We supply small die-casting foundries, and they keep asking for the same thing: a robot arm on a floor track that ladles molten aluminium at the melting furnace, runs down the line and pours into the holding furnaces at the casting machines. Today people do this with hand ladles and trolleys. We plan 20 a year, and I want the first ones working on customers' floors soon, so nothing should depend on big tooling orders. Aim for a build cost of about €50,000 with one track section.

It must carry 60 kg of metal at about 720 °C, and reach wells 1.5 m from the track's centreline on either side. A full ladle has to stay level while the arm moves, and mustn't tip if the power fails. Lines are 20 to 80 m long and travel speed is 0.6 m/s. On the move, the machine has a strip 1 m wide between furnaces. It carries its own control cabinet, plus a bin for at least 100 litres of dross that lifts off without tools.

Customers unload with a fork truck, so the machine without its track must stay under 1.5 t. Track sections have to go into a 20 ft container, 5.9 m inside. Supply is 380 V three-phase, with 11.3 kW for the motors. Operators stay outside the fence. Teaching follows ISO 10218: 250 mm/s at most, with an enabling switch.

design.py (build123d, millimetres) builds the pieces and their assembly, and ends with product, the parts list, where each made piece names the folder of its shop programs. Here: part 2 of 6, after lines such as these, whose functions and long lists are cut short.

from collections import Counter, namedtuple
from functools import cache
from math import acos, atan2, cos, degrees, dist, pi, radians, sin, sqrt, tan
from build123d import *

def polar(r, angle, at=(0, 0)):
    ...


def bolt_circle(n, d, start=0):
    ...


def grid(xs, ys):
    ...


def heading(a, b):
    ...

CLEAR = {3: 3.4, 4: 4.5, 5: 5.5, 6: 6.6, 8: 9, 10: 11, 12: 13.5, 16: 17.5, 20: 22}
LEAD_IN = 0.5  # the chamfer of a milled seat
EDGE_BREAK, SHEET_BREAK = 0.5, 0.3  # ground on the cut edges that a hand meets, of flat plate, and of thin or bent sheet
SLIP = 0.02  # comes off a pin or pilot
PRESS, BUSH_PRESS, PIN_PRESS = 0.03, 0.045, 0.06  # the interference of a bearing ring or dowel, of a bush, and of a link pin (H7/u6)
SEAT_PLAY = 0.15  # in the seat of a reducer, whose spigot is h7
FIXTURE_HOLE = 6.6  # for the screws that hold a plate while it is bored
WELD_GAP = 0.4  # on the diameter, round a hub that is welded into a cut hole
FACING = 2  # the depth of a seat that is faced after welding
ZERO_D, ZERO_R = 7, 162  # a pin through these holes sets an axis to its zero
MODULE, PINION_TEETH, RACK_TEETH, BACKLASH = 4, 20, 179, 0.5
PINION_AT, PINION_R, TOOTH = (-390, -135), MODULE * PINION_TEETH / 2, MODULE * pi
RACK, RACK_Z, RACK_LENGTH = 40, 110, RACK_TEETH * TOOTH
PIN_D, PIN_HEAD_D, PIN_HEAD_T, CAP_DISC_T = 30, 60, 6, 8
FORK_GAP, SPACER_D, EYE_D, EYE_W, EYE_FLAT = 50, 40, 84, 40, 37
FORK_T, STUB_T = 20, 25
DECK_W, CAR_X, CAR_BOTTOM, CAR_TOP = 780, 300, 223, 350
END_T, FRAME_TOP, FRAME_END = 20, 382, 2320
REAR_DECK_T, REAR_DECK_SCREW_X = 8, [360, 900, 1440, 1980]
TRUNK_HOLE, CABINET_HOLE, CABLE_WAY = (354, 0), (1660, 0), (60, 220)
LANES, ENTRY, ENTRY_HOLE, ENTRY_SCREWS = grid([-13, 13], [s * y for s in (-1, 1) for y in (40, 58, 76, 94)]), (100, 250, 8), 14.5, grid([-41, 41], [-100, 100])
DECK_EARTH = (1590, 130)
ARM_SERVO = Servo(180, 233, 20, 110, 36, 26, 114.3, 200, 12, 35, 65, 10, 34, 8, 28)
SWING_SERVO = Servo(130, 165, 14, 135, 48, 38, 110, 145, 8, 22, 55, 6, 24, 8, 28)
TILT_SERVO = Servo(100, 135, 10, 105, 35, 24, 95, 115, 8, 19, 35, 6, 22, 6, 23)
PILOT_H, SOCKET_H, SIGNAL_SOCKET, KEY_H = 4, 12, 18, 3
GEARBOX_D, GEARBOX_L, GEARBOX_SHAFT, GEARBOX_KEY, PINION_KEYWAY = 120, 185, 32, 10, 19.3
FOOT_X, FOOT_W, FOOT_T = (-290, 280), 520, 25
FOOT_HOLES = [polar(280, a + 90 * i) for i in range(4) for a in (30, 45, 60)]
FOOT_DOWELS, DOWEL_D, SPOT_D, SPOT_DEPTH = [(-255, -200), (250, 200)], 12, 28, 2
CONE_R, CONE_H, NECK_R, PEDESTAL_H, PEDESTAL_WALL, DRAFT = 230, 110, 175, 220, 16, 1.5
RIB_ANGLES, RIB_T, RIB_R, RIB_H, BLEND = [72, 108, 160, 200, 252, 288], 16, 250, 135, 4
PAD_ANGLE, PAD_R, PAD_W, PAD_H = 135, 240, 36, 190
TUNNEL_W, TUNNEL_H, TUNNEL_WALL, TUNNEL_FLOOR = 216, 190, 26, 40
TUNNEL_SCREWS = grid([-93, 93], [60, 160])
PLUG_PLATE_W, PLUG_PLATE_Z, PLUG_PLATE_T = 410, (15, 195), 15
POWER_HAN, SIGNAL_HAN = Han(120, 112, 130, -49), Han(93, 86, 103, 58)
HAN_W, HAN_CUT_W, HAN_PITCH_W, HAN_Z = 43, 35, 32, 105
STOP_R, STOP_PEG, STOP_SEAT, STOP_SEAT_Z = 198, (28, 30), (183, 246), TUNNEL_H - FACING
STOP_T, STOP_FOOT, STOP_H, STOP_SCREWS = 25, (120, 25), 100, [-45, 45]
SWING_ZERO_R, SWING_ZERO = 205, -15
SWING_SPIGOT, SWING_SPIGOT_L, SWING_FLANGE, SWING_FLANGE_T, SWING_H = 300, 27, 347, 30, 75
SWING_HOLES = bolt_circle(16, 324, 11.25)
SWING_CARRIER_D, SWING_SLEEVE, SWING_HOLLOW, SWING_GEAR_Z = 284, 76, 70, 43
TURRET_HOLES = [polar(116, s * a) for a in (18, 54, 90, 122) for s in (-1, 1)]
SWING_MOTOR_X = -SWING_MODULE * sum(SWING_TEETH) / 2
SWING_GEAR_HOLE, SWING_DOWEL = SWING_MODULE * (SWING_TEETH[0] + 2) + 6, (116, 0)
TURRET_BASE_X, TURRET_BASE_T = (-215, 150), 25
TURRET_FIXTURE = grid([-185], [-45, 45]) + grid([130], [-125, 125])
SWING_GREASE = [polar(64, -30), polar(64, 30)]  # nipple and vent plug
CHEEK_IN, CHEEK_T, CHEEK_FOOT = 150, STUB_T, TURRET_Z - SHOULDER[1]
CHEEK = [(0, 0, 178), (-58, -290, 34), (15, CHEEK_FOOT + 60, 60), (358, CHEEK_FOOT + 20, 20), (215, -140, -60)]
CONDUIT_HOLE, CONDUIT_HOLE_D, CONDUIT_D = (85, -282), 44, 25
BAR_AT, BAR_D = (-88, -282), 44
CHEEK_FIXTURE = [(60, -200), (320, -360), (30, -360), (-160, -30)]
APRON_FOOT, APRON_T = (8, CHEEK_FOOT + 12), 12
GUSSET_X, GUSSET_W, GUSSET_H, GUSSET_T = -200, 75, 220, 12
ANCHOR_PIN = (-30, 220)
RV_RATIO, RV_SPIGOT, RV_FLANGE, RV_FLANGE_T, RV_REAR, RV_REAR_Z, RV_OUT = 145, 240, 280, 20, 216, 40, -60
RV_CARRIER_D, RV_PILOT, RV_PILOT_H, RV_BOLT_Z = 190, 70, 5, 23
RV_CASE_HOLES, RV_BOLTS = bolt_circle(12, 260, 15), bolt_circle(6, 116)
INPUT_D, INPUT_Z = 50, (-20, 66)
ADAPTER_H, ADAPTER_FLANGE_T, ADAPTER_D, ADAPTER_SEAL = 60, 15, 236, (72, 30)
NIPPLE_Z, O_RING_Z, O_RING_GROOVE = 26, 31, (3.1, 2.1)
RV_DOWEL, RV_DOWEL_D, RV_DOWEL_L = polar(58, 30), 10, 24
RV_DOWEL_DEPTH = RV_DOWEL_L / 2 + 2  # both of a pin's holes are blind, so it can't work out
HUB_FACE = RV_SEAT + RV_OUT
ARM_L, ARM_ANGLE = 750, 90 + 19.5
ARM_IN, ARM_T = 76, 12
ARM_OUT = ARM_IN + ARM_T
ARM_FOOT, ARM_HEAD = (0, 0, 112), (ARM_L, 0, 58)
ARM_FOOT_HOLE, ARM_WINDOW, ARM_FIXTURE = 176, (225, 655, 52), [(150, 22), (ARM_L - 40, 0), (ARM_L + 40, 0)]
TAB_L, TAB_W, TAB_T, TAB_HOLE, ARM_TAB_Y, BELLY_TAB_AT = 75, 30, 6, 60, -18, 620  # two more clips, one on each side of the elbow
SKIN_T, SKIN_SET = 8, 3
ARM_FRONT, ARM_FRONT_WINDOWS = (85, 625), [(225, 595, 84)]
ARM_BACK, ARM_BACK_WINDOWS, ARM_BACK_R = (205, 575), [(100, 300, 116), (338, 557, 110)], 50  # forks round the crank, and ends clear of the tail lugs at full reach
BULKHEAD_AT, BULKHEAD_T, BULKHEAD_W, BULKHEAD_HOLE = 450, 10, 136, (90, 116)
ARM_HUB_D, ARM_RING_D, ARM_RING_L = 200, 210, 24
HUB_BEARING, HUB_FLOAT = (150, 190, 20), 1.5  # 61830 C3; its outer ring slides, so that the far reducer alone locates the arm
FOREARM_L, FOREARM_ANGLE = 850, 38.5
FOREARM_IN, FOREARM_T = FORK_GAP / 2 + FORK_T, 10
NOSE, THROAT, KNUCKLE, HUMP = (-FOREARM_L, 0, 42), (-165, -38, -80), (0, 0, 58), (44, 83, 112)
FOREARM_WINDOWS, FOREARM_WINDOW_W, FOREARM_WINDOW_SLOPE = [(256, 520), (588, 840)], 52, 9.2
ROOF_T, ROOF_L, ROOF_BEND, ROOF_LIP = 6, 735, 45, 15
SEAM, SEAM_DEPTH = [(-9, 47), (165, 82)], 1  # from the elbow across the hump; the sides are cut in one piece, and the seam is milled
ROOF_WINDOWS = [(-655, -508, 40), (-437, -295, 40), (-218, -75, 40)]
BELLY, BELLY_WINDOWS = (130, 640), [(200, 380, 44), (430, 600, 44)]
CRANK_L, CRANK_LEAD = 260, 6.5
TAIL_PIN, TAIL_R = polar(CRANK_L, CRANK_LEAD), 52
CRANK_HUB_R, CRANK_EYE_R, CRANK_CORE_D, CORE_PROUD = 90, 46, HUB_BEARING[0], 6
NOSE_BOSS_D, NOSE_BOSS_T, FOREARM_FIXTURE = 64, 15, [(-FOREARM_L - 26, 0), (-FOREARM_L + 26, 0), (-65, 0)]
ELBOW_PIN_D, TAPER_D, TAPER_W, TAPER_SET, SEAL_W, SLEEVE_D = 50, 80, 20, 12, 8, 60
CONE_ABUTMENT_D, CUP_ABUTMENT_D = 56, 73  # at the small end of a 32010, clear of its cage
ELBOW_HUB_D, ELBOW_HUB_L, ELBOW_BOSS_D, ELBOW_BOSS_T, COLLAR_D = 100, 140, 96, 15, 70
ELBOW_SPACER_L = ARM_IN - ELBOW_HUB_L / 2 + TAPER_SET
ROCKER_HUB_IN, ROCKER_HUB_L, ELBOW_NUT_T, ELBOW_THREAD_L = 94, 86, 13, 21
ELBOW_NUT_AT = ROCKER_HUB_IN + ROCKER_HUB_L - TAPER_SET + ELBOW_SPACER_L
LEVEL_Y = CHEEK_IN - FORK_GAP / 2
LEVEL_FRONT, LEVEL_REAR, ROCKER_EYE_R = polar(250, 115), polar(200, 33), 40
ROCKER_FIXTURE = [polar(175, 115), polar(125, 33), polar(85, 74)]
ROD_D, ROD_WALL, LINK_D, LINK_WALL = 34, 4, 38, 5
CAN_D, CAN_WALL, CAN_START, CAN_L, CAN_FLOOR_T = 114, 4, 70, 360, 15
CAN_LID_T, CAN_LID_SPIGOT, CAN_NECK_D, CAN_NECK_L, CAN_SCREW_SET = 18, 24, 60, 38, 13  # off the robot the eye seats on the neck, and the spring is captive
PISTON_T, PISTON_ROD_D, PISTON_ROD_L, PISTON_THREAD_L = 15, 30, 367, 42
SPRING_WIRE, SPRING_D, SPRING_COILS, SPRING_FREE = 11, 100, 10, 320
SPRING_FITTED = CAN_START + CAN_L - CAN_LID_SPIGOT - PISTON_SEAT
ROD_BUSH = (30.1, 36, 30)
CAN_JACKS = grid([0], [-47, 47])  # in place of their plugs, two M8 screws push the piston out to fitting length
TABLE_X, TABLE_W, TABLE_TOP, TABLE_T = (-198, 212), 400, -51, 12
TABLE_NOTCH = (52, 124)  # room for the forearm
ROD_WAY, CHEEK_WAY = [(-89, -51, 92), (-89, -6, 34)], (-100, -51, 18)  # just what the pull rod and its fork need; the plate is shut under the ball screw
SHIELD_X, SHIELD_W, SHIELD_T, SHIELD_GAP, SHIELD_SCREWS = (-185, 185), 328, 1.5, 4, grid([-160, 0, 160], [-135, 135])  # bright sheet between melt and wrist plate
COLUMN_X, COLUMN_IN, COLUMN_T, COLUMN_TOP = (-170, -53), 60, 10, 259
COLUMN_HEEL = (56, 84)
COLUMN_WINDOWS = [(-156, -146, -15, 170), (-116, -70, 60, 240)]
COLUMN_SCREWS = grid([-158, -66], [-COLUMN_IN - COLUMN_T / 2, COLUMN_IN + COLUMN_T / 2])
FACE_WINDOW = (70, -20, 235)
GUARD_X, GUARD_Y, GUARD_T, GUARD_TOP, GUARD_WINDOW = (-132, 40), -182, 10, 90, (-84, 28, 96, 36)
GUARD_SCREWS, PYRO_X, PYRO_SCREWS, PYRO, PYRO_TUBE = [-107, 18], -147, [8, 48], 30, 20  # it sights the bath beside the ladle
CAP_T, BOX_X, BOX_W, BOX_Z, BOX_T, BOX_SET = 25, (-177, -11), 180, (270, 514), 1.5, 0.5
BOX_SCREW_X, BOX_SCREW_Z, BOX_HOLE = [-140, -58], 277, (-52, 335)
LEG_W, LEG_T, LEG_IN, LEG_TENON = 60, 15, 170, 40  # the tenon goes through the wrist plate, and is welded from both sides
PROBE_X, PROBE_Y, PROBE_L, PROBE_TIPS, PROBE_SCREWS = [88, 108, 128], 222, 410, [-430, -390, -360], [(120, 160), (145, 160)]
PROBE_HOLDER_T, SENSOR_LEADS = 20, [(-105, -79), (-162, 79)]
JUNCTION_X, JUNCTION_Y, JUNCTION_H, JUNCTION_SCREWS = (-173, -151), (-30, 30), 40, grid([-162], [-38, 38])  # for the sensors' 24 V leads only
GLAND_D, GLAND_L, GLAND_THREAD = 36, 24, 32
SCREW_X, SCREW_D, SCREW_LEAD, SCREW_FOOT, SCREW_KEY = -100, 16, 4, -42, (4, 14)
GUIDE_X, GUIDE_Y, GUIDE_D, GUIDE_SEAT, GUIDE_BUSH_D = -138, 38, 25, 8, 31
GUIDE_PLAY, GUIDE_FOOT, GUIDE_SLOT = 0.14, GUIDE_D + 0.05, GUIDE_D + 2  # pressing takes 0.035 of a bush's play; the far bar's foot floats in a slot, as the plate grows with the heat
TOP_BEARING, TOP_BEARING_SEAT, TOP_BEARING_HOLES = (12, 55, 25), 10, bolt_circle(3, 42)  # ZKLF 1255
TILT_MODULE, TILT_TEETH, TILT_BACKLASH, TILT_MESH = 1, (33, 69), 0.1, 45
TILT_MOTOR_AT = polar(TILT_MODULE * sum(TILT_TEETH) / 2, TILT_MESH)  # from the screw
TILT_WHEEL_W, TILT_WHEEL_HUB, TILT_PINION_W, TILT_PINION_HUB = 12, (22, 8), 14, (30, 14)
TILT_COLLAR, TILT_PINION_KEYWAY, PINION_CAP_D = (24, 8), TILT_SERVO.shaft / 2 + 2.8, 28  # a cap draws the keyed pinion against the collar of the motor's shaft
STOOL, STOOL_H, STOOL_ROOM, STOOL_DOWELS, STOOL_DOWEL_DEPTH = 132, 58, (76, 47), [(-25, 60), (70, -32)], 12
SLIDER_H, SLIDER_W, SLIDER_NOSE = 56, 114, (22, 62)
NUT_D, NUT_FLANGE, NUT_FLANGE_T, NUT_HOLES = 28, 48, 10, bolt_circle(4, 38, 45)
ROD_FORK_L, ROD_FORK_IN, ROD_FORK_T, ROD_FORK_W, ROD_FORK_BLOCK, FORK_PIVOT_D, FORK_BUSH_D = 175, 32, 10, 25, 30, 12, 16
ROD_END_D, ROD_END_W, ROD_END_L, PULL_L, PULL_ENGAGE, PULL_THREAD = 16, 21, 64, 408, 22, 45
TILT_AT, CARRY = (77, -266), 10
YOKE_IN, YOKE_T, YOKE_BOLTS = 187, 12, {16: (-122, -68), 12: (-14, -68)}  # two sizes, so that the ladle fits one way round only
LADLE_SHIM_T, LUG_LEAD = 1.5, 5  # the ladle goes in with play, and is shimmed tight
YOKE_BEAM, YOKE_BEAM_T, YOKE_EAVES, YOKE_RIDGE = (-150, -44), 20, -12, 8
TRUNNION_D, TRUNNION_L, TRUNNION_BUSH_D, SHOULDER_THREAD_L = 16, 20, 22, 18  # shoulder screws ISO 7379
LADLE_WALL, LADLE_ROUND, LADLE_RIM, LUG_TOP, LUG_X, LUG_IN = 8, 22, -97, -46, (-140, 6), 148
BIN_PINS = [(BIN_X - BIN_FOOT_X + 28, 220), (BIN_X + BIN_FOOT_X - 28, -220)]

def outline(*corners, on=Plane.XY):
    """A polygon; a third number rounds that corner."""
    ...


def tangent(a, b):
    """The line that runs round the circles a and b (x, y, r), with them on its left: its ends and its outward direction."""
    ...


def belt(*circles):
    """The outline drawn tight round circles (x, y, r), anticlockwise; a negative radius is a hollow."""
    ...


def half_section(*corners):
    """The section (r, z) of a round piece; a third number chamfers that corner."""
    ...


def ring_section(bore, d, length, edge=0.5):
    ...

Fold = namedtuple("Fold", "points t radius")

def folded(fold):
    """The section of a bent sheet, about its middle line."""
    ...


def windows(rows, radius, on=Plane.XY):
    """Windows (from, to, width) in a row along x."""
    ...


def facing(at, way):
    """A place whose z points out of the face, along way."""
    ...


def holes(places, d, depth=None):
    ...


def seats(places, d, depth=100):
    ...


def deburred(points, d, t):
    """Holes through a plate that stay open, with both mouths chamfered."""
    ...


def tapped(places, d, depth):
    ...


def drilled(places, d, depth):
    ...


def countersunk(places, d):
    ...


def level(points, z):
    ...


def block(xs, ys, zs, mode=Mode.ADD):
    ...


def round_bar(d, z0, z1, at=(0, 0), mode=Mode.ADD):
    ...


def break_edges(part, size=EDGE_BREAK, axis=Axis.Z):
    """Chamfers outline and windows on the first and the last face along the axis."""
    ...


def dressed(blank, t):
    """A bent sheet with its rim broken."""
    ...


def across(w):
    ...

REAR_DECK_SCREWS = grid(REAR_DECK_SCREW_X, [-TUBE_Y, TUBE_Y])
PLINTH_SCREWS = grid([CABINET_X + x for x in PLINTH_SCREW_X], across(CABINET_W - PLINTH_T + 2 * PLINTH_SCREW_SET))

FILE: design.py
def make_rear_deck():
    with BuildPart() as part:
        block((CAR_X + 4, FRAME_END - 4), across(DECK_W - 8), (0, REAR_DECK_T))
        with BuildSketch():
            with Locations(TRUNK_HOLE, CABINET_HOLE):
                RectangleRounded(*CABLE_WAY, 15)
        extrude(amount=REAR_DECK_T, mode=Mode.SUBTRACT)
        break_edges(part)
        countersunk(level(REAR_DECK_SCREWS, REAR_DECK_T), 6)
        holes(PLINTH_SCREWS, 8)
        holes(BIN_PINS, DOWEL_D - PRESS)
        holes([DECK_EARTH] + [(TRUNK_HOLE[0] + x, TRUNK_HOLE[1] + y) for x, y in ENTRY_SCREWS], 4)
    return part.part


def make_pinion():
    """Involute teeth, one of them on +x."""
    base = PINION_R * cos(radians(20))
    involute = lambda r: degrees(tan(acos(base / r)) - acos(base / r))
    half = lambda r: degrees((TOOTH / 4 - BACKLASH / 4) / PINION_R) + involute(PINION_R) - involute(r)
    root, tip, step = PINION_R - 1.25 * MODULE, PINION_R + MODULE, 360 / PINION_TEETH
    radii, foot = [base + (tip - base) * (i / 5) ** 1.5 for i in range(6)], half(base) + 2.6
    with BuildPart() as part:
        with BuildSketch():
            with BuildLine():
                for a in (step * i for i in range(PINION_TEETH)):
                    for hand in (-1, 1):
                        ThreePointArc(polar(root, a + hand * foot), polar(root + 0.6, a + hand * (half(base) + 0.9)), polar(root + 2, a + hand * half(base)))
                        Line(polar(root + 2, a + hand * half(base)), polar(base, a + hand * half(base)))
                        Spline(*[polar(r, a + hand * half(r)) for r in radii])
                    RadiusArc(polar(tip, a - half(tip)), polar(tip, a + half(tip)), -tip)
                    RadiusArc(polar(root, a + foot), polar(root, a + step - foot), -root)
            make_face()
            Circle(GEARBOX_SHAFT / 2, mode=Mode.SUBTRACT)
        extrude(amount=RACK)
        block((0, PINION_KEYWAY), across(GEARBOX_KEY), (0, RACK), Mode.SUBTRACT)  # keyway DIN 6885
    return part.part


# ---------------------------------------------------------------- pedestal


@cache
def pedestal_body(tail=0):
    """The pedestal before it is hollowed; a tail is the print of its core."""
    lean = tan(radians(DRAFT))
    waist, top, end = NECK_R + (PEDESTAL_H - CONE_H) * lean, TUNNEL_W / 2 - TUNNEL_H * lean, FOOT_X[1] + 70
    with BuildPart() as rib:
        extrude(outline((-RIB_T / 2, 5), (RIB_T / 2, 5), (RIB_T / 2 - RIB_H * lean, RIB_H), (RIB_H * lean - RIB_T / 2, RIB_H), on=Plane.YZ), RIB_R + 20)
        split(bisect_by=Plane(origin=(RIB_R, 0, FOOT_T), z_dir=(RIB_H - FOOT_T, 0, RIB_R - NECK_R + 10)), keep=Keep.BOTTOM)
        fillet(rib.faces().sort_by(Axis.X)[-1].edges().sort_by(SortBy.LENGTH)[-2:], BLEND)
    with BuildPart() as part:
        revolve(outline((0, 5), (RIB_R + 8, 5), (RIB_R + 8, FOOT_T), (CONE_R, FOOT_T, 10), (waist, CONE_H, 30), (NECK_R, PEDESTAL_H), (0, PEDESTAL_H), on=Plane.XZ))
        with Locations(*[Rot(0, 0, a) for a in RIB_ANGLES]):
            add(rib.part)
        fillet(part.edges(Select.NEW).filter_by_position(Axis.Z, FOOT_T - 1, RIB_H), BLEND)
        with BuildSketch():
            with Locations(((FOOT_X[0] + end + 30) / 2, 0)):
                RectangleRounded(end + 30 - FOOT_X[0], FOOT_W, 20)
        extrude(amount=FOOT_T, taper=DRAFT)
        extrude(outline((-TUNNEL_W / 2, 5), (TUNNEL_W / 2, 5), (top, TUNNEL_H, 12), (-top, TUNNEL_H, 12), on=Plane.YZ), end)
        fillet(part.edges(Select.NEW).filter_by_position(Axis.X, 0, end - 1), BLEND)
        with BuildSketch(Plane.XY.offset(5)):
            with PolarLocations(PAD_R - 50, 1, PAD_ANGLE):
                RectangleRounded(100, PAD_W + 10, 10)
        extrude(amount=PAD_H - 5, taper=DRAFT)
        split(bisect_by=Plane(origin=(FOOT_X[1] + tail, 0, 0), z_dir=(1, 0, lean if tail else 0)), keep=Keep.BOTTOM)
    return part.part


def pedestal_room(bore, below=0, above=0, behind=0):
    """What the core leaves: the inside of the cone, and the tunnel to the plug plate."""
    neck, flare = NECK_R - PEDESTAL_WALL, CONE_R - PEDESTAL_WALL
    seat = PEDESTAL_H - SWING_SPIGOT_L - 8
    y, top = TUNNEL_W / 2 - TUNNEL_WALL, TUNNEL_H - TUNNEL_WALL + 4
    with BuildPart() as part:
        revolve(outline((0, -below), (flare, -below), (flare, FOOT_T - 8, 12), (neck, CONE_H - 4, 20), (neck, seat - neck + SWING_SPIGOT / 2), (bore / 2, seat + (SWING_SPIGOT - bore) / 2), (bore / 2, PEDESTAL_H + above), (0, PEDESTAL_H + above), on=Plane.XZ))
        extrude(outline((-y, TUNNEL_FLOOR, 10), (y, TUNNEL_FLOOR, 10), (y, top, 10), (-y, top, 10), on=Plane.YZ), FOOT_X[1] + behind)
    return part.part


def make_pedestal():
    body, room = pedestal_body(), pedestal_room(SWING_SPIGOT + SEAT_PLAY)
    with BuildPart() as part:
        add(body)
        add(room, mode=Mode.SUBTRACT)
        seats([(0, 0, PEDESTAL_H)], SWING_SPIGOT + SEAT_PLAY, SWING_SPIGOT_L)
        holes(FOOT_HOLES, CLEAR[16])
        holes(level(FOOT_HOLES, FOOT_T), SPOT_D, SPOT_DEPTH)
        holes(FOOT_DOWELS, DOWEL_D)
        tapped(level(SWING_HOLES, PEDESTAL_H), 12, 24)
        tapped([facing((FOOT_X[1], y, z), (1, 0, 0)) for y, z in TUNNEL_SCREWS], 8, 18)
        block(STOP_SEAT, across(TUNNEL_W), (STOP_SEAT_Z, TUNNEL_H + 1), Mode.SUBTRACT)
        holes(level(grid([STOP_R], STOP_SCREWS), STOP_SEAT_Z), 12, TUNNEL_WALL)
        drilled([(*polar(SWING_ZERO_R, PAD_ANGLE), PAD_H)], ZERO_D, 16)
    return part.part


def make_stop_block():
    (w, h), x = STOP_FOOT, STOP_T / 2
    half = [(w / 2, 0), (w / 2, h, 3), (30, h, 4), (x, STOP_H - STOP_PEG[1], 20), (x, STOP_H, 3)]
    with BuildPart() as part:
        extrude(outline(*half, *[(-c[0], *c[1:]) for c in reversed(half)]), STOP_T)
        holes([facing((y, h, STOP_T / 2), (0, 1, 0)) for y in STOP_SCREWS], CLEAR[12])
    return part.part


def han_holes(han):
    return grid(across(HAN_PITCH_W), across(han.pitch))


HAN_SCREWS = [(han.y + u, HAN_Z + v) for han in (POWER_HAN, SIGNAL_HAN) for u, v in han_holes(han)]


def make_plug_plate():
    with BuildPart() as part:
        with BuildSketch():
            with Locations((0, sum(PLUG_PLATE_Z) / 2)):
                RectangleRounded(PLUG_PLATE_W, PLUG_PLATE_Z[1] - PLUG_PLATE_Z[0], 4)
            for han in (POWER_HAN, SIGNAL_HAN):
                with Locations((han.y, HAN_Z)):
                    RectangleRounded(HAN_CUT_W, han.cut, 4, mode=Mode.SUBTRACT)
        extrude(amount=PLUG_PLATE_T)
        break_edges(part)
        holes(TUNNEL_SCREWS, CLEAR[8])
        holes(HAN_SCREWS, 4)
    return part.part


# ---------------------------------------------------------------- turret


def motor_holes(servo, at=(0, 0)):
    return [(at[0] + x, at[1] + y) for x, y in bolt_circle(4, servo.pcd, 45)]


def make_turret_base():
    motor = (SWING_MOTOR_X, 0)
    with BuildPart() as part:
        block(TURRET_BASE_X, across(2 * CHEEK_IN), (0, TURRET_BASE_T))
        break_edges(part)
        round_bar(SWING_CARRIER_D + 4, 0, FACING, mode=Mode.SUBTRACT)
        seats([facing((0, 0, FACING), (0, 0, -1))], SWING_SLEEVE)
        holes([motor], SWING_GEAR_HOLE)
        seats([(*motor, TURRET_BASE_T)], SWING_SERVO.pilot, PILOT_H + 1)
        holes(TURRET_HOLES, CLEAR[16])
        holes(SWING_GREASE, 6)
        holes(motor_holes(SWING_SERVO, motor), SWING_SERVO.screw)
        drilled([facing((*SWING_DOWEL, FACING), (0, 0, -1))], RV_DOWEL_D - PRESS, RV_DOWEL_DEPTH)
        holes([(-STOP_R, 0)], 16)
        holes(TURRET_FIXTURE, FIXTURE_HOLE)
        holes([polar(SWING_ZERO_R, PAD_ANGLE - SWING_ZERO)], ZERO_D)
    return part.part


def cheek(far):
    """Its outer face is up. The far one has the lug for the rear rod."""
    with BuildPart() as part:
        extrude(belt(*CHEEK), CHEEK_T)
        if far:
            extrude(belt((0, 0, 110), (*LEVEL_REAR, ROCKER_EYE_R)), CHEEK_T)
        break_edges(part)
        if far:
            seats([(*LEVEL_REAR, CHEEK_T)], PIN_D)
        holes([BAR_AT], BAR_D + WELD_GAP)
        round_bar(RV_FLANGE + 4, CHEEK_T - FACING, CHEEK_T, mode=Mode.SUBTRACT)
        seats([(0, 0, CHEEK_T - FACING)], RV_SPIGOT + SEAT_PLAY)
        holes(RV_CASE_HOLES, 12)
        holes([CONDUIT_HOLE], CONDUIT_HOLE_D)
        deburred(CHEEK_FIXTURE, FIXTURE_HOLE, CHEEK_T)
        deburred([polar(ZERO_R, ARM_ANGLE if far else FOREARM_ANGLE + CRANK_LEAD)], ZERO_D, CHEEK_T)
        if far:
            mirror(about=Plane.XZ, mode=Mode.REPLACE)
    return part.part


def make_near_cheek():
    return cheek(far=False)


def make_far_cheek():
    return cheek(far=True)


def make_turret_bar():
    end = CHEEK_IN + CHEEK_T
    with BuildPart() as part:
        revolve(half_section((0, -end), (BAR_D / 2, -end, 3), (BAR_D / 2, end, 3), (0, end)))
    return part.part


def make_apron():
    with BuildPart() as part:
        block((8, dist(APRON_FOOT, BAR_AT) - BAR_D / 2), across(2 * CHEEK_IN), (0, APRON_T))
    return part.part


def make_gusset():
    with BuildPart() as part:
        extrude(outline((12, 0), (GUSSET_W, 0), (GUSSET_W, 12), (12, GUSSET_H), (0, GUSSET_H), (0, 12)), GUSSET_T)
    return part.part


def make_balancer_lug():
    with BuildPart() as part:
        extrude(belt((*ANCHOR_PIN, 38), (-76, 122, 10), (36, 140, 10)), STUB_T)
        holes([(0, 0)], RV_SPIGOT + 16)
        seats([(*ANCHOR_PIN, STUB_T)], PIN_D)
    return part.part


GREASE_PORTS = [facing((0, s * ADAPTER_D / 2, NIPPLE_Z), (0, s, 0)) for s in (1, -1)]  # in at the top, out at the bottom


def make_motor_adapter():
    seal_d, seal_z = ADAPTER_SEAL
    recess, pilot = RV_REAR_Z - RV_FLANGE_T + 1, ADAPTER_H - PILOT_H - 1
    outside = [(RV_FLANGE / 2, 0, 1), (RV_FLANGE / 2, ADAPTER_FLANGE_T, 2), (ADAPTER_D / 2, ADAPTER_FLANGE_T), (ADAPTER_D / 2, ADAPTER_H, 4)]
    motor_side = [(ARM_SERVO.pilot / 2, ADAPTER_H, 0.5), (ARM_SERVO.pilot / 2, pilot), (INPUT_D / 2 + 5, pilot)]
    gear_side = [(INPUT_D / 2 + 5, seal_z + SEAL_W), (seal_d / 2, seal_z + SEAL_W), (seal_d / 2, seal_z, 1), (80, seal_z), (80, recess), (RV_REAR / 2, recess), (RV_REAR / 2, 0, 1.5)]
    with BuildPart() as part:
        revolve(half_section(*outside, *motor_side, *gear_side))
        holes(RV_CASE_HOLES, CLEAR[12])
        tapped(level(motor_holes(ARM_SERVO), ADAPTER_H), ARM_SERVO.screw, 24)
        holes(GREASE_PORTS, 6, 12)
        holes(GREASE_PORTS, 5, 45)
    return part.part


# ---------------------------------------------------------------- lower arm and crank


def arm_side(far):
    with BuildPart() as part:
        extrude(belt(ARM_FOOT, ARM_HEAD), ARM_T)
        extrude(windows([ARM_WINDOW], 22), ARM_T, mode=Mode.SUBTRACT)
        break_edges(part)
        holes([ARM_FOOT[:2]], ARM_FOOT_HOLE)
        if far:
            seats([(ARM_L, 0, ARM_T)], SLEEVE_D)
            holes(ARM_FIXTURE, FIXTURE_HOLE)
            holes([(ZERO_R, 0)], ZERO_D)
        else:
            holes([(ARM_L, 0)], SLEEVE_D)
    return part.part


def make_arm_side():
    """The far side; its hole at the elbow is bored in line with the boss, when all welding is done."""
    return arm_side(far=True)


def make_near_arm_side():
    """The elbow boss is welded into its cut hole."""
    return arm_side(far=False)


def skin(span, width, t, rows, radius):
    with BuildPart() as part:
        block(span, across(width), (0, t))
        extrude(windows(rows, radius), t, mode=Mode.SUBTRACT)
        break_edges(part)
    return part.part


def make_arm_front():
    return skin(ARM_FRONT, 2 * ARM_IN, SKIN_T, ARM_FRONT_WINDOWS, 32)


def make_arm_back():
    return skin(ARM_BACK, 2 * ARM_IN, SKIN_T, ARM_BACK_WINDOWS, ARM_BACK_R)


def make_arm_bulkhead():
    with BuildPart() as part:
        with BuildSketch():
            Rectangle(BULKHEAD_W, 2 * ARM_IN)
            RectangleRounded(*BULKHEAD_HOLE, 25, mode=Mode.SUBTRACT)
        extrude(amount=BULKHEAD_T)
    return part.part


def make_arm_hub():
    """Welded into the far side; the shoulder reducer is bolted to it."""
    face, spigot, pilot = HUB_FACE - ARM_OUT, (ARM_FOOT_HOLE - WELD_GAP) / 2, (RV_PILOT - SLIP) / 2
    with BuildPart() as part:
        revolve(half_section((0, -ARM_T), (spigot, -ARM_T, 2), (spigot, 0), (ARM_HUB_D / 2, 0), (ARM_HUB_D / 2, face, 1), (pilot, face), (pilot, face + RV_PILOT_H, 1), (0, face + RV_PILOT_H)))
        holes(RV_BOLTS, 16)
        drilled([(*RV_DOWEL, face)], RV_DOWEL_D - PRESS, RV_DOWEL_DEPTH)
    return part.part


def make_arm_ring():
    with BuildPart() as part:
        revolve(ring_section(HUB_BEARING[1] + SLIP, ARM_RING_D, ARM_RING_L, 1))
    return part.part


def make_clip_tab():
    with BuildPart() as part:
        extrude(outline((0, -TAB_W / 2), (TAB_L, -TAB_W / 2, 8), (TAB_L, TAB_W / 2, 8), (0, TAB_W / 2)), TAB_T)
        holes([(TAB_HOLE, 0)], CLEAR[6])
    return part.part


def make_elbow_boss():
    """Welded in first, and then bored in line with the far side."""
    spigot = (SLEEVE_D - WELD_GAP) / 2
    with BuildPart() as part:
        revolve(half_section((ELBOW_PIN_D / 2, -ARM_T, 0.5), (spigot, -ARM_T, 0.5), (spigot, 0), (ELBOW_BOSS_D / 2, 0), (ELBOW_BOSS_D / 2, ELBOW_BOSS_T, 2), (ELBOW_PIN_D / 2, ELBOW_BOSS_T, 1)))
    return part.part


def make_crank_plate():
    with BuildPart() as part:
        extrude(belt((0, 0, CRANK_HUB_R), (CRANK_L, 0, CRANK_EYE_R)), FORK_T)
        break_edges(part)
        holes([(0, 0)], CRANK_CORE_D + WELD_GAP)
        seats([(CRANK_L, 0, FORK_T)], SPACER_D)
        holes([(ZERO_R, 0)], ZERO_D)
    return part.part


def make_crank_core():
    """Its far end is flush with the plate, to let the conduit pass, and is bevelled for the weld."""
    face, r = FOREARM_IN + CORE_PROUD, CRANK_CORE_D / 2
    with BuildPart() as part:
        revolve(half_section((RV_PILOT / 2, -FOREARM_IN, 1), (r, -FOREARM_IN, 6), (r, face, 1), (RV_PILOT / 2, face, 1)))
        tapped(level(RV_BOLTS, face), 16, 39)
        drilled([(*RV_DOWEL, face)], RV_DOWEL_D, RV_DOWEL_DEPTH)
    return part.part


def make_crank_hub():
    """Joins the elbow reducer to the crank, and carries the near side of the lower arm."""
    low, collar = FOREARM_IN + CORE_PROUD, ARM_OUT + HUB_FLOAT + HUB_BEARING[2]
    r, pilot = (HUB_BEARING[0] + PRESS) / 2, (RV_PILOT - SLIP) / 2
    with BuildPart() as part:
        revolve(half_section((0, low - RV_PILOT_H), (pilot, low - RV_PILOT_H, 1), (pilot, low), (r, low, 1), (r, collar), (r + 7, collar), (r + 7, HUB_FACE, 1), (pilot, HUB_FACE), (pilot, HUB_FACE + RV_PILOT_H, 1), (0, HUB_FACE + RV_PILOT_H)))
        holes(RV_BOLTS, CLEAR[16])
        drilled([(*RV_DOWEL, HUB_FACE), facing((*RV_DOWEL, low), (0, 0, -1))], RV_DOWEL_D - PRESS, RV_DOWEL_DEPTH)
    return part.part


def rod_tube(d, wall, centres):
    """Its ends are bevelled, for welds through the whole wall"""
    low, high = EYE_FLAT, centres - EYE_FLAT
    with BuildPart() as part:
        revolve(half_section((d / 2 - wall, low), (d / 2, low, wall - 1), (d / 2, high, wall - 1), (d / 2 - wall, high)))
        holes([facing((d / 2, 0, low + 40), (1, 0, 0))], 3, wall + 1)  # vent for welding
    return part.part


def make_link_tube():
    return rod_tube(LINK_D, LINK_WALL, ARM_L)


def make_rear_rod_tube():
    return rod_tube(ROD_D, ROD_WALL, ARM_L)


def make_front_rod_tube():
    return rod_tube(ROD_D, ROD_WALL, FOREARM_L)


# ---------------------------------------------------------------- forearm, elbow and rocker

*_, ROOF_WAY = tangent(HUMP, NOSE)
NOSE_BOTTOM, _, BELLY_WAY = tangent(NOSE, THROAT)


def make_forearm_side():
    line = Plane(origin=NOSE[:2], x_dir=polar(1, FOREARM_WINDOW_SLOPE), z_dir=(0, 0, 1))
    seam = Plane(origin=(*SEAM[0], FOREARM_T), x_dir=polar(1, heading(*SEAM) + 90), z_dir=polar(1, heading(*SEAM)))
    with BuildPart() as part:
        extrude(belt(NOSE, THROAT, KNUCKLE, HUMP), FOREARM_T)
        extrude(windows([(*span, FOREARM_WINDOW_W) for span in FOREARM_WINDOWS], 14, line), FOREARM_T, mode=Mode.SUBTRACT)
        break_edges(part)
        holes([(0, 0)], ELBOW_HUB_D + WELD_GAP)
        seats([(-FOREARM_L, 0, FOREARM_T)], PIN_D)
        holes(FOREARM_FIXTURE, FIXTURE_HOLE)
        extrude(outline((-SEAM_DEPTH, 0), (0, -SEAM_DEPTH), (SEAM_DEPTH, 0), on=seam), dist(*SEAM), dir=seam.z_dir, mode=Mode.SUBTRACT)
    return part.part


ROOF_R = HUMP[2] - SKIN_SET - ROOF_T / 2
ROOF_CORNER = (ROOF_R * tan(radians(ROOF_BEND / 2)), ROOF_R)
ROOF_FOLD = Fold([(-ROOF_L, ROOF_R), ROOF_CORNER, polar(ROOF_CORNER[0] + ROOF_LIP, -ROOF_BEND, ROOF_CORNER)], ROOF_T, ROOF_R - ROOF_T / 2)


def forearm_roof_blank():
    """The origin is the centre of the hump, which its end is rolled over."""
    with BuildPart() as part:
        extrude(folded(ROOF_FOLD), FOREARM_IN, both=True)
        extrude(windows(ROOF_WINDOWS, 18, Plane.XZ), -HUMP[2], mode=Mode.SUBTRACT)
    return part.part


def make_forearm_roof():
    blank = forearm_roof_blank()
    with BuildPart() as part:
        add(blank)
        flats = part.faces().filter_by(Axis.Y)
        chamfer([edge for face in flats for window in face.inner_wires() for edge in window.edges()], EDGE_BREAK)
    return part.part


def make_forearm_belly():
    return skin(BELLY, 2 * FOREARM_IN, ROOF_T, BELLY_WINDOWS, 18)


def make_tail_lug():
    with BuildPart() as part:
        extrude(belt((0, 0, KNUCKLE[2] + 8), (*TAIL_PIN, TAIL_R), (TAIL_PIN[0] - 16, TAIL_PIN[1] + 8, TAIL_R), (60, 50, 40)), FORK_T)
        break_edges(part)
        holes([(0, 0)], ELBOW_HUB_D + WELD_GAP)
        seats([(*TAIL_PIN, FORK_T)], SPACER_D)
    return part.part


def make_nose_boss():
    with BuildPart() as part:
        revolve(half_section((0, 0), (NOSE_BOSS_D / 2, 0, 1), (NOSE_BOSS_D / 2, NOSE_BOSS_T, 1), (0, NOSE_BOSS_T)))
        holes([(0, 0)], 12)
    return part.part


HUB_NIPPLE = facing((ELBOW_HUB_D / 2, 0, 0), (1, 0, 0))

def taper_hub(length):
    """Takes a tapered roller bearing and a seal at each end."""
    end, seat, shoulder = length / 2, (TAPER_D - PRESS) / 2, length / 2 - TAPER_SET - TAPER_W
    with BuildPart() as part:
        revolve(half_section((seat, -end, 1), (ELBOW_HUB_D / 2, -end, 1), (ELBOW_HUB_D / 2, end, 1), (seat, end, 1), (seat, shoulder), (CUP_ABUTMENT_D / 2, shoulder), (CUP_ABUTMENT_D / 2, -shoulder), (seat, -shoulder)))
        holes([HUB_NIPPLE], 6, ELBOW_HUB_D / 2)
    return part.part


def make_forearm_hub():
    return taper_hub(ELBOW_HUB_L)


def make_rocker_hub():
    return taper_hub(ROCKER_HUB_L)


def distance_sleeve(hub):
    """Between a pair of cones. It is faced to the length that sets their preload, so that the nut can clamp the pin to the arm."""
    with BuildPart() as part:
        revolve(ring_section(ELBOW_PIN_D + 0.1, CONE_ABUTMENT_D, hub - 2 * (TAPER_SET + TAPER_W)))
    return part.part


def make_forearm_distance_sleeve():
    return distance_sleeve(ELBOW_HUB_L)


def make_rocker_distance_sleeve():
    return distance_sleeve(ROCKER_HUB_L)


def make_rocker_plate():
    with BuildPart() as part:
        extrude(belt((0, 0, 72), (*LEVEL_REAR, ROCKER_EYE_R), (*polar(165, 72), -45), (*LEVEL_FRONT, ROCKER_EYE_R)), STUB_T)
        break_edges(part)
        holes([(0, 0)], ELBOW_HUB_D + WELD_GAP)
        seats(level([LEVEL_REAR, LEVEL_FRONT], STUB_T), PIN_D)
        holes(ROCKER_FIXTURE, FIXTURE_HOLE)
    return part.part


ELBOW_PIN_ENDS = (-ELBOW_NUT_AT - ELBOW_NUT_T - 4, CHEEK_IN + FORK_GAP - 1)


def make_elbow_pin():
    """The far end has the thread M50 x 1.5 for the bearing nut; the near end carries the balancer."""
    (far, near), r, stub, collar = ELBOW_PIN_ENDS, (ELBOW_PIN_D - SLIP) / 2, (PIN_D - SLIP) / 2, ARM_OUT + ELBOW_BOSS_T
    with BuildPart() as part:
        revolve(half_section((0, far), (r, far, 1.5), (r, collar), (COLLAR_D / 2, collar, 0.5), (COLLAR_D / 2, CHEEK_IN, 3), (stub, CHEEK_IN), (stub, near, 1), (0, near)))
        tapped([(0, 0, near)], 10, 22)
        drilled([facing((-COLLAR_D / 2, 0, (collar + CHEEK_IN) / 2), (-1, 0, 0))], 12, 20)  # for a bar that holds it against the nut
    return part.part


def make_elbow_spacer():
    with BuildPart() as part:
        revolve(ring_section(ELBOW_PIN_D, SLEEVE_D - SLIP, ELBOW_SPACER_L, 1))
    return part.part


def make_elbow_sleeve():
    with BuildPart() as part:
        revolve(ring_section(ELBOW_PIN_D, SLEEVE_D - SLIP, ROCKER_HUB_IN + 2 * TAPER_SET - ELBOW_HUB_L / 2, 1))
    return part.part


# ---------------------------------------------------------------- balancer

CAN_SPIGOT_R = CAN_D / 2 - CAN_WALL - 0.25


def can_screws(z):
    return [facing((*polar(CAN_D / 2, a), z), (*polar(1, a), 0)) for a in range(45, 360, 90)]


def make_balancer_can():
    with BuildPart() as part:
        with BuildSketch():
            Circle(CAN_D / 2)
            Circle(CAN_D / 2 - CAN_WALL, mode=Mode.SUBTRACT)
        extrude(amount=CAN_L)
        holes(can_screws(CAN_L - CAN_SCREW_SET), CLEAR[8], CAN_WALL + 1)
    return part.part


def make_balancer_floor():
    neck = EYE_FLAT - CAN_START
    with BuildPart() as part:
        revolve(half_section((0, neck), (LINK_D / 2, neck, 6), (LINK_D / 2, -CAN_FLOOR_T), (CAN_D / 2, -CAN_FLOOR_T, 3), (CAN_D / 2, 0), (CAN_SPIGOT_R, 0), (CAN_SPIGOT_R, 5, 1), (0, 5)))
        holes(CAN_JACKS, 8)
    return part.part


def make_balancer_lid():
    top, bush = CAN_LID_T + CAN_NECK_L, ROD_BUSH[1] / 2
    bore = [(bush, top, 0.5), (bush, top - ROD_BUSH[2]), (PISTON_ROD_D / 2 + 1, top - ROD_BUSH[2]), (PISTON_ROD_D / 2 + 1, -CAN_LID_SPIGOT, 0.5)]
    with BuildPart() as part:
        revolve(half_section((CAN_SPIGOT_R, -CAN_LID_SPIGOT, 1), (CAN_SPIGOT_R, 0), (CAN_D / 2 + 1, 0, 0.5), (CAN_D / 2 + 1, CAN_LID_T, 3), (CAN_NECK_D / 2, CAN_LID_T), (CAN_NECK_D / 2, top, 2), *bore))
        tapped([place * Pos(0, 0, CAN_SPIGOT_R - CAN_D / 2) for place in can_screws(-CAN_SCREW_SET)], 8, 14)
    return part.part


def make_balancer_rod():
    with BuildPart() as part:
        revolve(half_section((0, -PISTON_THREAD_L), (10, -PISTON_THREAD_L, 1.5), (10, 0), (PISTON_ROD_D / 2, 0, 0.5), (PISTON_ROD_D / 2, PISTON_ROD_L, 2), (0, PISTON_ROD_L)))
    return part.part


def make_balancer_piston():
    r, pilot = CAN_D / 2 - CAN_WALL - 1, SPRING_D / 2 - SPRING_WIRE - 1
    with BuildPart() as part:
        revolve(half_section((10.25, -PISTON_T, 0.5), (r, -PISTON_T, 1), (r, 0, 1), (pilot, 0), (pilot, 8, 2), (PISTON_ROD_D / 2 + 1, 8), (PISTON_ROD_D / 2 + 1, 0), (10.25, 0)))
    return part.part


def make_balancer_spring():
    with BuildPart() as part:
        with BuildSketch():
            Circle(SPRING_D / 2)
            Circle(SPRING_D / 2 - SPRING_WIRE, mode=Mode.SUBTRACT)
        extrude(amount=SPRING_FITTED)
    return part.part


# ---------------------------------------------------------------- wrist

LEG_SLOTS = grid([TILT_AT[0]], across(2 * LEG_IN + LEG_T))
GUIDES = grid([GUIDE_X], [-GUIDE_Y, GUIDE_Y])
TABLE_FIXTURE = grid(GUARD_SCREWS, [GUARD_Y, -GUARD_Y])  # the near pair also holds the guard


def notched(xs, width):
    """The outline of the wrist plate or its shield."""
    y, (notch_x, notch_w) = width / 2, TABLE_NOTCH
    notch = [(xs[1], -notch_w / 2, 4), (notch_x, -notch_w / 2, 10), (notch_x, notch_w / 2, 10), (xs[1], notch_w / 2, 4)]
    return outline((xs[0], -y, 4), (xs[1], -y, 4), *notch, (xs[1], y, 4), (xs[0], y, 4))


def rod_way():
    start, end, width = CHEEK_WAY
    with BuildSketch() as sketch:
        add(windows(ROD_WAY, 4))
        with Locations(*grid([(start + end) / 2], across(ROD_WAY[0][2] - width))):
            RectangleRounded(end - start, width, 4)
    return sketch.sketch


def make_wrist_plate():
    with BuildPart() as part:
        extrude(notched(TABLE_X, TABLE_W), TABLE_T)
        extrude(rod_way(), TABLE_T, mode=Mode.SUBTRACT)
        break_edges(part)
        with BuildSketch():
            with Locations(GUIDES[1]):
                SlotOverall(GUIDE_SLOT, GUIDE_FOOT, rotation=90)
        extrude(amount=TABLE_T, mode=Mode.SUBTRACT)
        chamfer(part.faces().sort_by(Axis.Z)[0].inner_wires()[0].edges(), LEAD_IN)
        seats([facing((*GUIDES[0], 0), (0, 0, -1))], GUIDE_FOOT)
        with BuildSketch():
            with Locations(*LEG_SLOTS):
                Rectangle(LEG_TENON + WELD_GAP, LEG_T + WELD_GAP)
        extrude(amount=TABLE_T, mode=Mode.SUBTRACT)
        deburred(TABLE_FIXTURE, CLEAR[6], TABLE_T)
        holes([(PYRO_X, GUARD_Y)], PYRO_TUBE + 3)
        holes(PROBE_SCREWS + SHIELD_SCREWS, 6)
    return part.part


def make_heat_shield():
    with BuildPart() as part:
        extrude(notched(SHIELD_X, SHIELD_W), SHIELD_T)
        extrude(rod_way(), SHIELD_T, mode=Mode.SUBTRACT)
        break_edges(part, SHEET_BREAK)
        holes(SHIELD_SCREWS, CLEAR[6] + 1)  # room to grow with the heat
    return part.part


def column_side(rod_pin):
    (front, rear), (heel_x, heel_z) = COLUMN_X, COLUMN_HEEL
    with BuildPart() as part:
        extrude(outline((front, TABLE_TOP), (heel_x, TABLE_TOP), (heel_x, heel_z, 50), (rear, heel_z, 15), (rear, COLUMN_TOP), (front, COLUMN_TOP)), COLUMN_T)
        with BuildSketch():
            with Locations((0, -4)):
                Rectangle(2 * EYE_D, 2 * EYE_FLAT + WELD_GAP - 8, align=(Align.CENTER, Align.CENTER))
            with Locations((0, EYE_D / 2)):
                Rectangle(2 * EYE_D, EYE_D)
            Circle((EYE_D + WELD_GAP) / 2, mode=Mode.INTERSECT)
            for x0, x1, z0, z1 in COLUMN_WINDOWS:
                z1 = min(z1, LEVEL_FRONT[1] - 45) if rod_pin else z1
                with Locations(((x0 + x1) / 2, (z0 + z1) / 2)):
                    RectangleRounded(x1 - x0, z1 - z0, min(x1 - x0, 24) / 2 - 0.5)
        extrude(amount=COLUMN_T, mode=Mode.SUBTRACT)
        break_edges(part)
        tapped([facing((x, COLUMN_TOP, COLUMN_T / 2), (0, 1, 0)) for x, _ in COLUMN_SCREWS[::2]], 6, 14)
    return part.part


def make_near_column():
    return column_side(rod_pin=False)


def make_far_column():
    return column_side(rod_pin=True)


def make_column_face():
    width, low, high = FACE_WINDOW
    return skin((TABLE_TOP, COLUMN_TOP), 2 * COLUMN_IN, COLUMN_T, [(low, high, width)], 14)


ROD_BOSS_L = LEVEL_Y - FORK_GAP / 2 - COLUMN_IN - COLUMN_T


def make_rod_boss():
    with BuildPart() as part:
        revolve(half_section((0, 0), (PIN_HEAD_D / 2, 0, 1), (PIN_HEAD_D / 2, ROD_BOSS_L, 1), (0, ROD_BOSS_L)))
        seats([(0, 0, ROD_BOSS_L)], PIN_D, FOREARM_T)
        holes([(0, 0)], 12)
    return part.part


CAP_X, CAP_W = (BOX_X[0] + BOX_T + BOX_SET, BOX_X[1] - BOX_T - BOX_SET), BOX_W - 2 * BOX_T - BOX_SET


STOOL_SCREWS = motor_holes(TILT_SERVO, TILT_MOTOR_AT)
SHORT_SCREW = STOOL_SCREWS.pop(2)  # over the wheel


def make_column_cap():
    """Holds the guide bars and the bearing of the ball screw."""
    with BuildPart() as part:
        with BuildSketch():
            with Locations((sum(CAP_X) / 2, BOX_SET / 2)):
                RectangleRounded(CAP_X[1] - CAP_X[0], CAP_W, 5)
        extrude(amount=CAP_T)
        seats([(SCREW_X, 0, CAP_T)], TOP_BEARING[1], TOP_BEARING_SEAT)
        with Locations((SCREW_X, 0)):
            Hole(14)
            holes(TOP_BEARING_HOLES, 6)
            holes(STOOL_SCREWS, TILT_SERVO.screw)
            drilled(level(STOOL_DOWELS, CAP_T), 6 - PRESS, STOOL_DOWEL_DEPTH)
        seats([facing((x, y, 0), (0, 0, -1)) for x, y in GUIDES], GUIDE_D, GUIDE_SEAT)
        with Locations(*level(GUIDES, CAP_T)):
            CounterBoreHole(CLEAR[8] / 2, 7.5, 9)
        with Locations(*level(COLUMN_SCREWS, CAP_T)):
            CounterBoreHole(CLEAR[6] / 2, 5.5, 7)
        tapped([facing((x, BOX_W / 2 - BOX_T, BOX_SCREW_Z - COLUMN_TOP), (0, 1, 0)) for x in BOX_SCREW_X], 5, 10)
        holes(SENSOR_LEADS, 12)
        tapped(level(JUNCTION_SCREWS, CAP_T), 4, 10)
    return part.part


STOOL_X, STOOL_Y = ((v + TILT_SERVO.frame / 2 - STOOL, v + TILT_SERVO.frame / 2) for v in TILT_MOTOR_AT)
PINION_ROOM = TILT_MODULE * (TILT_TEETH[0] + 2) + 5


def make_motor_stool():
    """Also the gears' case, packed with grease; the origin is on the screw's axis."""
    with BuildPart() as part:
        block(STOOL_X, STOOL_Y, (0, STOOL_H))
        seats([(*TILT_MOTOR_AT, STOOL_H)], TILT_SERVO.pilot, PILOT_H + 1)
        holes([TILT_MOTOR_AT], PINION_ROOM)
        round_bar(STOOL_ROOM[0], 0, STOOL_ROOM[1], mode=Mode.SUBTRACT)
        holes(STOOL_SCREWS, CLEAR[8])
        holes([SHORT_SCREW], 8)
        drilled([facing((x, y, 0), (0, 0, -1)) for x, y in STOOL_DOWELS], 6, STOOL_DOWEL_DEPTH)
    return part.part


def spur_teeth(teeth):
    """Involute, one of them on +x."""
    pitch = TILT_MODULE * teeth / 2
    base, root, tip = pitch * cos(radians(20)), pitch - 1.25 * TILT_MODULE, pitch + TILT_MODULE
    involute = lambda r: degrees(tan(acos(base / r)) - acos(base / r))
    half = lambda r: degrees((pi * TILT_MODULE - TILT_BACKLASH) / 4 / pitch) + involute(pitch) - involute(r)
    low, step = root + 0.35 * TILT_MODULE, 360 / teeth
    foot = half(low) + degrees(0.25 * TILT_MODULE / root)
    with BuildSketch() as sketch:
        with BuildLine():
            for a in (step * i for i in range(teeth)):
                for hand in (-1, 1):
                    Line(polar(root, a + hand * foot), polar(low, a + hand * half(low)))
                    ThreePointArc(*[polar(r, a + hand * half(r)) for r in (low, pitch, tip)])
                RadiusArc(polar(tip, a - half(tip)), polar(tip, a + half(tip)), -tip)
                RadiusArc(polar(root, a + foot), polar(root, a + step - foot), -root)
        make_face()
    return sketch.sketch


def tilt_pinion_blank():
    r, bore, (hub, length) = TILT_MODULE * (TILT_TEETH[0] + 2) / 2, TILT_SERVO.shaft / 2, TILT_PINION_HUB
    top = TILT_PINION_W + length
    with BuildPart() as part:
        revolve(half_section((bore, 0, 0.5), (r, 0, 0.5), (r, TILT_PINION_W, 0.5), (hub / 2, TILT_PINION_W), (hub / 2, top, 0.5), (bore, top, 0.5)))
    return part.part


TILT_PINION_H = TILT_PINION_W + TILT_PINION_HUB[1]


def make_tilt_pinion():
    blank = tilt_pinion_blank()
    with BuildPart() as part:
        add(blank)
        extrude(spur_teeth(TILT_TEETH[0]), TILT_PINION_H, mode=Mode.INTERSECT)
        block((0, TILT_PINION_KEYWAY), across(TILT_SERVO.key), (0, TILT_PINION_H), Mode.SUBTRACT)  # keyway DIN 6885
    return part.part


def make_pinion_cap():
    with BuildPart() as part:
        revolve(half_section((0, 0), (PINION_CAP_D / 2, 0, 0.5), (PINION_CAP_D / 2, CAP_DISC_T, 0.5), (0, CAP_DISC_T)))
        countersunk([(0, 0, CAP_DISC_T)], TILT_SERVO.tap)
    return part.part


TILT_WHEEL_H, TILT_KEYWAY = TILT_WHEEL_W + TILT_WHEEL_HUB[1], TOP_BEARING[0] / 2 + 1.8


def tilt_wheel_blank():
    r, bore, (hub, length) = TILT_MODULE * (TILT_TEETH[1] + 2) / 2, TOP_BEARING[0] / 2, TILT_WHEEL_HUB
    with BuildPart() as part:
        revolve(half_section((bore, 0, 0.5), (hub / 2, 0, 0.5), (hub / 2, length), (r, length, 0.5), (r, TILT_WHEEL_H, 0.5), (bore, TILT_WHEEL_H, 0.5)))
    return part.part


def make_tilt_wheel():
    blank = tilt_wheel_blank()
    with BuildPart() as part:
        add(blank)
        extrude(spur_teeth(TILT_TEETH[1]), TILT_WHEEL_H, mode=Mode.INTERSECT)
        block((0, TILT_KEYWAY), across(SCREW_KEY[0]), (0, TILT_WHEEL_H), Mode.SUBTRACT)  # keyway DIN 6885
    return part.part


GUIDE_L = COLUMN_TOP + GUIDE_SEAT - TABLE_TOP + TABLE_T


def make_guide_bar():
    """Hangs from the cap; its foot is free to slide in the wrist plate."""
    with BuildPart() as part:
        round_bar(GUIDE_D, 0, GUIDE_L)
        tapped([(0, 0, GUIDE_L)], 8, 20)
    return part.part


SLIDER_GUIDES = grid([GUIDE_X - SCREW_X], [-GUIDE_Y, GUIDE_Y])


def make_slider():
    """The origin is on the screw's axis, between the fork's pivots."""
    guide, (nose, w), y, wall = SLIDER_GUIDES[0][0], SLIDER_NOSE, SLIDER_W / 2, SLIDER_W / 2 - GUIDE_Y
    near = [(guide - wall, -y, 6), (guide + wall, -y, 6), (guide + wall, -w / 2, 9), (nose, -w / 2, 6)]
    with BuildPart() as part:
        extrude(outline(*near, *[(c[0], -c[1], *c[2:]) for c in reversed(near)]), SLIDER_H / 2, both=True)
        seats([(0, 0, SLIDER_H / 2)], NUT_D)
        seats(level(SLIDER_GUIDES, SLIDER_H / 2), GUIDE_BUSH_D)
        tapped(level(NUT_HOLES, SLIDER_H / 2), 5, 12)
        holes([facing((0, s * w / 2, 0), (0, s, 0)) for s in (-1, 1)], 10, w / 2)
    return part.part


def make_fork_cheek():
    with BuildPart() as part:
        with BuildSketch():
            Circle(ROD_FORK_W / 2)
            Rectangle(ROD_FORK_L, ROD_FORK_W, align=(Align.MIN, Align.CENTER))
        extrude(amount=ROD_FORK_T)
        holes([(0, 0)], FORK_BUSH_D)
    return part.part


def make_fork_block():
    with BuildPart() as part:
        block((0, ROD_FORK_BLOCK), across(2 * ROD_FORK_IN), across(ROD_FORK_W))
        holes([facing((ROD_FORK_BLOCK, 0, 0), (1, 0, 0))], 16)
    return part.part


PULL_ROD_L = PULL_L - ROD_END_L - ROD_FORK_L + 2 * PULL_ENGAGE


def make_pull_rod():
    with BuildPart() as part:
        revolve(half_section((0, 0), (8, 0, 1.5), (8, PULL_ROD_L, 1.5), (0, PULL_ROD_L)))  # M16 at both ends
    return part.part


def make_guard():
    x, z, high, wide = GUARD_WINDOW
    with BuildPart() as part:
        extrude(outline((GUARD_X[0], TABLE_TOP), (GUARD_X[1], TABLE_TOP), (GUARD_X[1], GUARD_TOP, 6), (GUARD_X[0], GUARD_TOP, 28)), GUARD_T)
        with BuildSketch():
            with Locations((x, z)):
                SlotOverall(high, wide, rotation=90)
        extrude(amount=GUARD_T, mode=Mode.SUBTRACT)
        tapped([facing((x, TABLE_TOP, GUARD_T / 2), (0, -1, 0)) for x in GUARD_SCREWS], 6, 16)
        tapped([facing((GUARD_X[0], z, GUARD_T / 2), (-1, 0, 0)) for z in PYRO_SCREWS], 4, 12)
    return part.part


BOX_HALF = ((BOX_X[1] - BOX_X[0] - BOX_T) / 2, (BOX_W - BOX_T) / 2)
BOX_FOLD = Fold([(-BOX_HALF[0], BOX_HALF[1] - BOX_T / 2), (-BOX_HALF[0], -BOX_HALF[1]), (BOX_HALF[0] + BOX_T / 2, -BOX_HALF[1])], BOX_T, 2)
BOX_MIDDLE, BOX_H = sum(BOX_X) / 2, BOX_Z[1] - BOX_Z[0] - BOX_T


def box_wall(places, d):
    with BuildPart() as part:
        extrude(folded(BOX_FOLD), BOX_H)
        holes([facing((x, -BOX_W / 2, z - BOX_Z[0]), (0, -1, 0)) for x, z in places], d, BOX_T)
    return part.part


def near_box_blank():
    return box_wall([(BOX_HOLE[0] - BOX_MIDDLE, BOX_HOLE[1])], GLAND_THREAD + 0.5)


def far_box_blank():
    return box_wall([(BOX_MIDDLE - x, BOX_SCREW_Z) for x in BOX_SCREW_X], CLEAR[5])


def make_near_box_wall():
    return dressed(near_box_blank(), BOX_T)


def make_far_box_wall():
    return dressed(far_box_blank(), BOX_T)


def make_box_lid():
    with BuildPart() as part:
        with BuildSketch():
            RectangleRounded(BOX_X[1] - BOX_X[0], BOX_W, 2)
        extrude(amount=BOX_T)
    return part.part


LEG_L = TABLE_TOP - TABLE_T - TILT_AT[1]


def make_leg():
    with BuildPart() as part:
        with BuildSketch():
            Circle(LEG_W / 2)
            Rectangle(LEG_W, LEG_L, align=(Align.CENTER, Align.MIN))
            Rectangle(LEG_TENON, LEG_L + TABLE_T, align=(Align.CENTER, Align.MIN))
        extrude(amount=LEG_T)
        seats([(0, 0, LEG_T)], TRUNNION_BUSH_D)
    return part.part


# ---------------------------------------------------------------- yoke and ladle


def make_yoke_side():
    with BuildPart() as part:
        extrude(belt((0, 0, 28), (-144, YOKE_EAVES - 4, 8), (-144, -80, 8), (26, -80, 8)), YOKE_T)
        holes([(0, 0)], 12)
        for d, place in YOKE_BOLTS.items():
            holes([place], CLEAR[d])
    return part.part


def make_ladle_shim():
    with BuildPart() as part:
        with BuildSketch():
            with Locations((sum(LUG_X) / 2, YOKE_BOLTS[12][1])):
                RectangleRounded(LUG_X[1] - LUG_X[0], 30, 4)
        extrude(amount=LADLE_SHIM_T)
        for d, place in YOKE_BOLTS.items():
            holes([place], CLEAR[d])
    return part.part
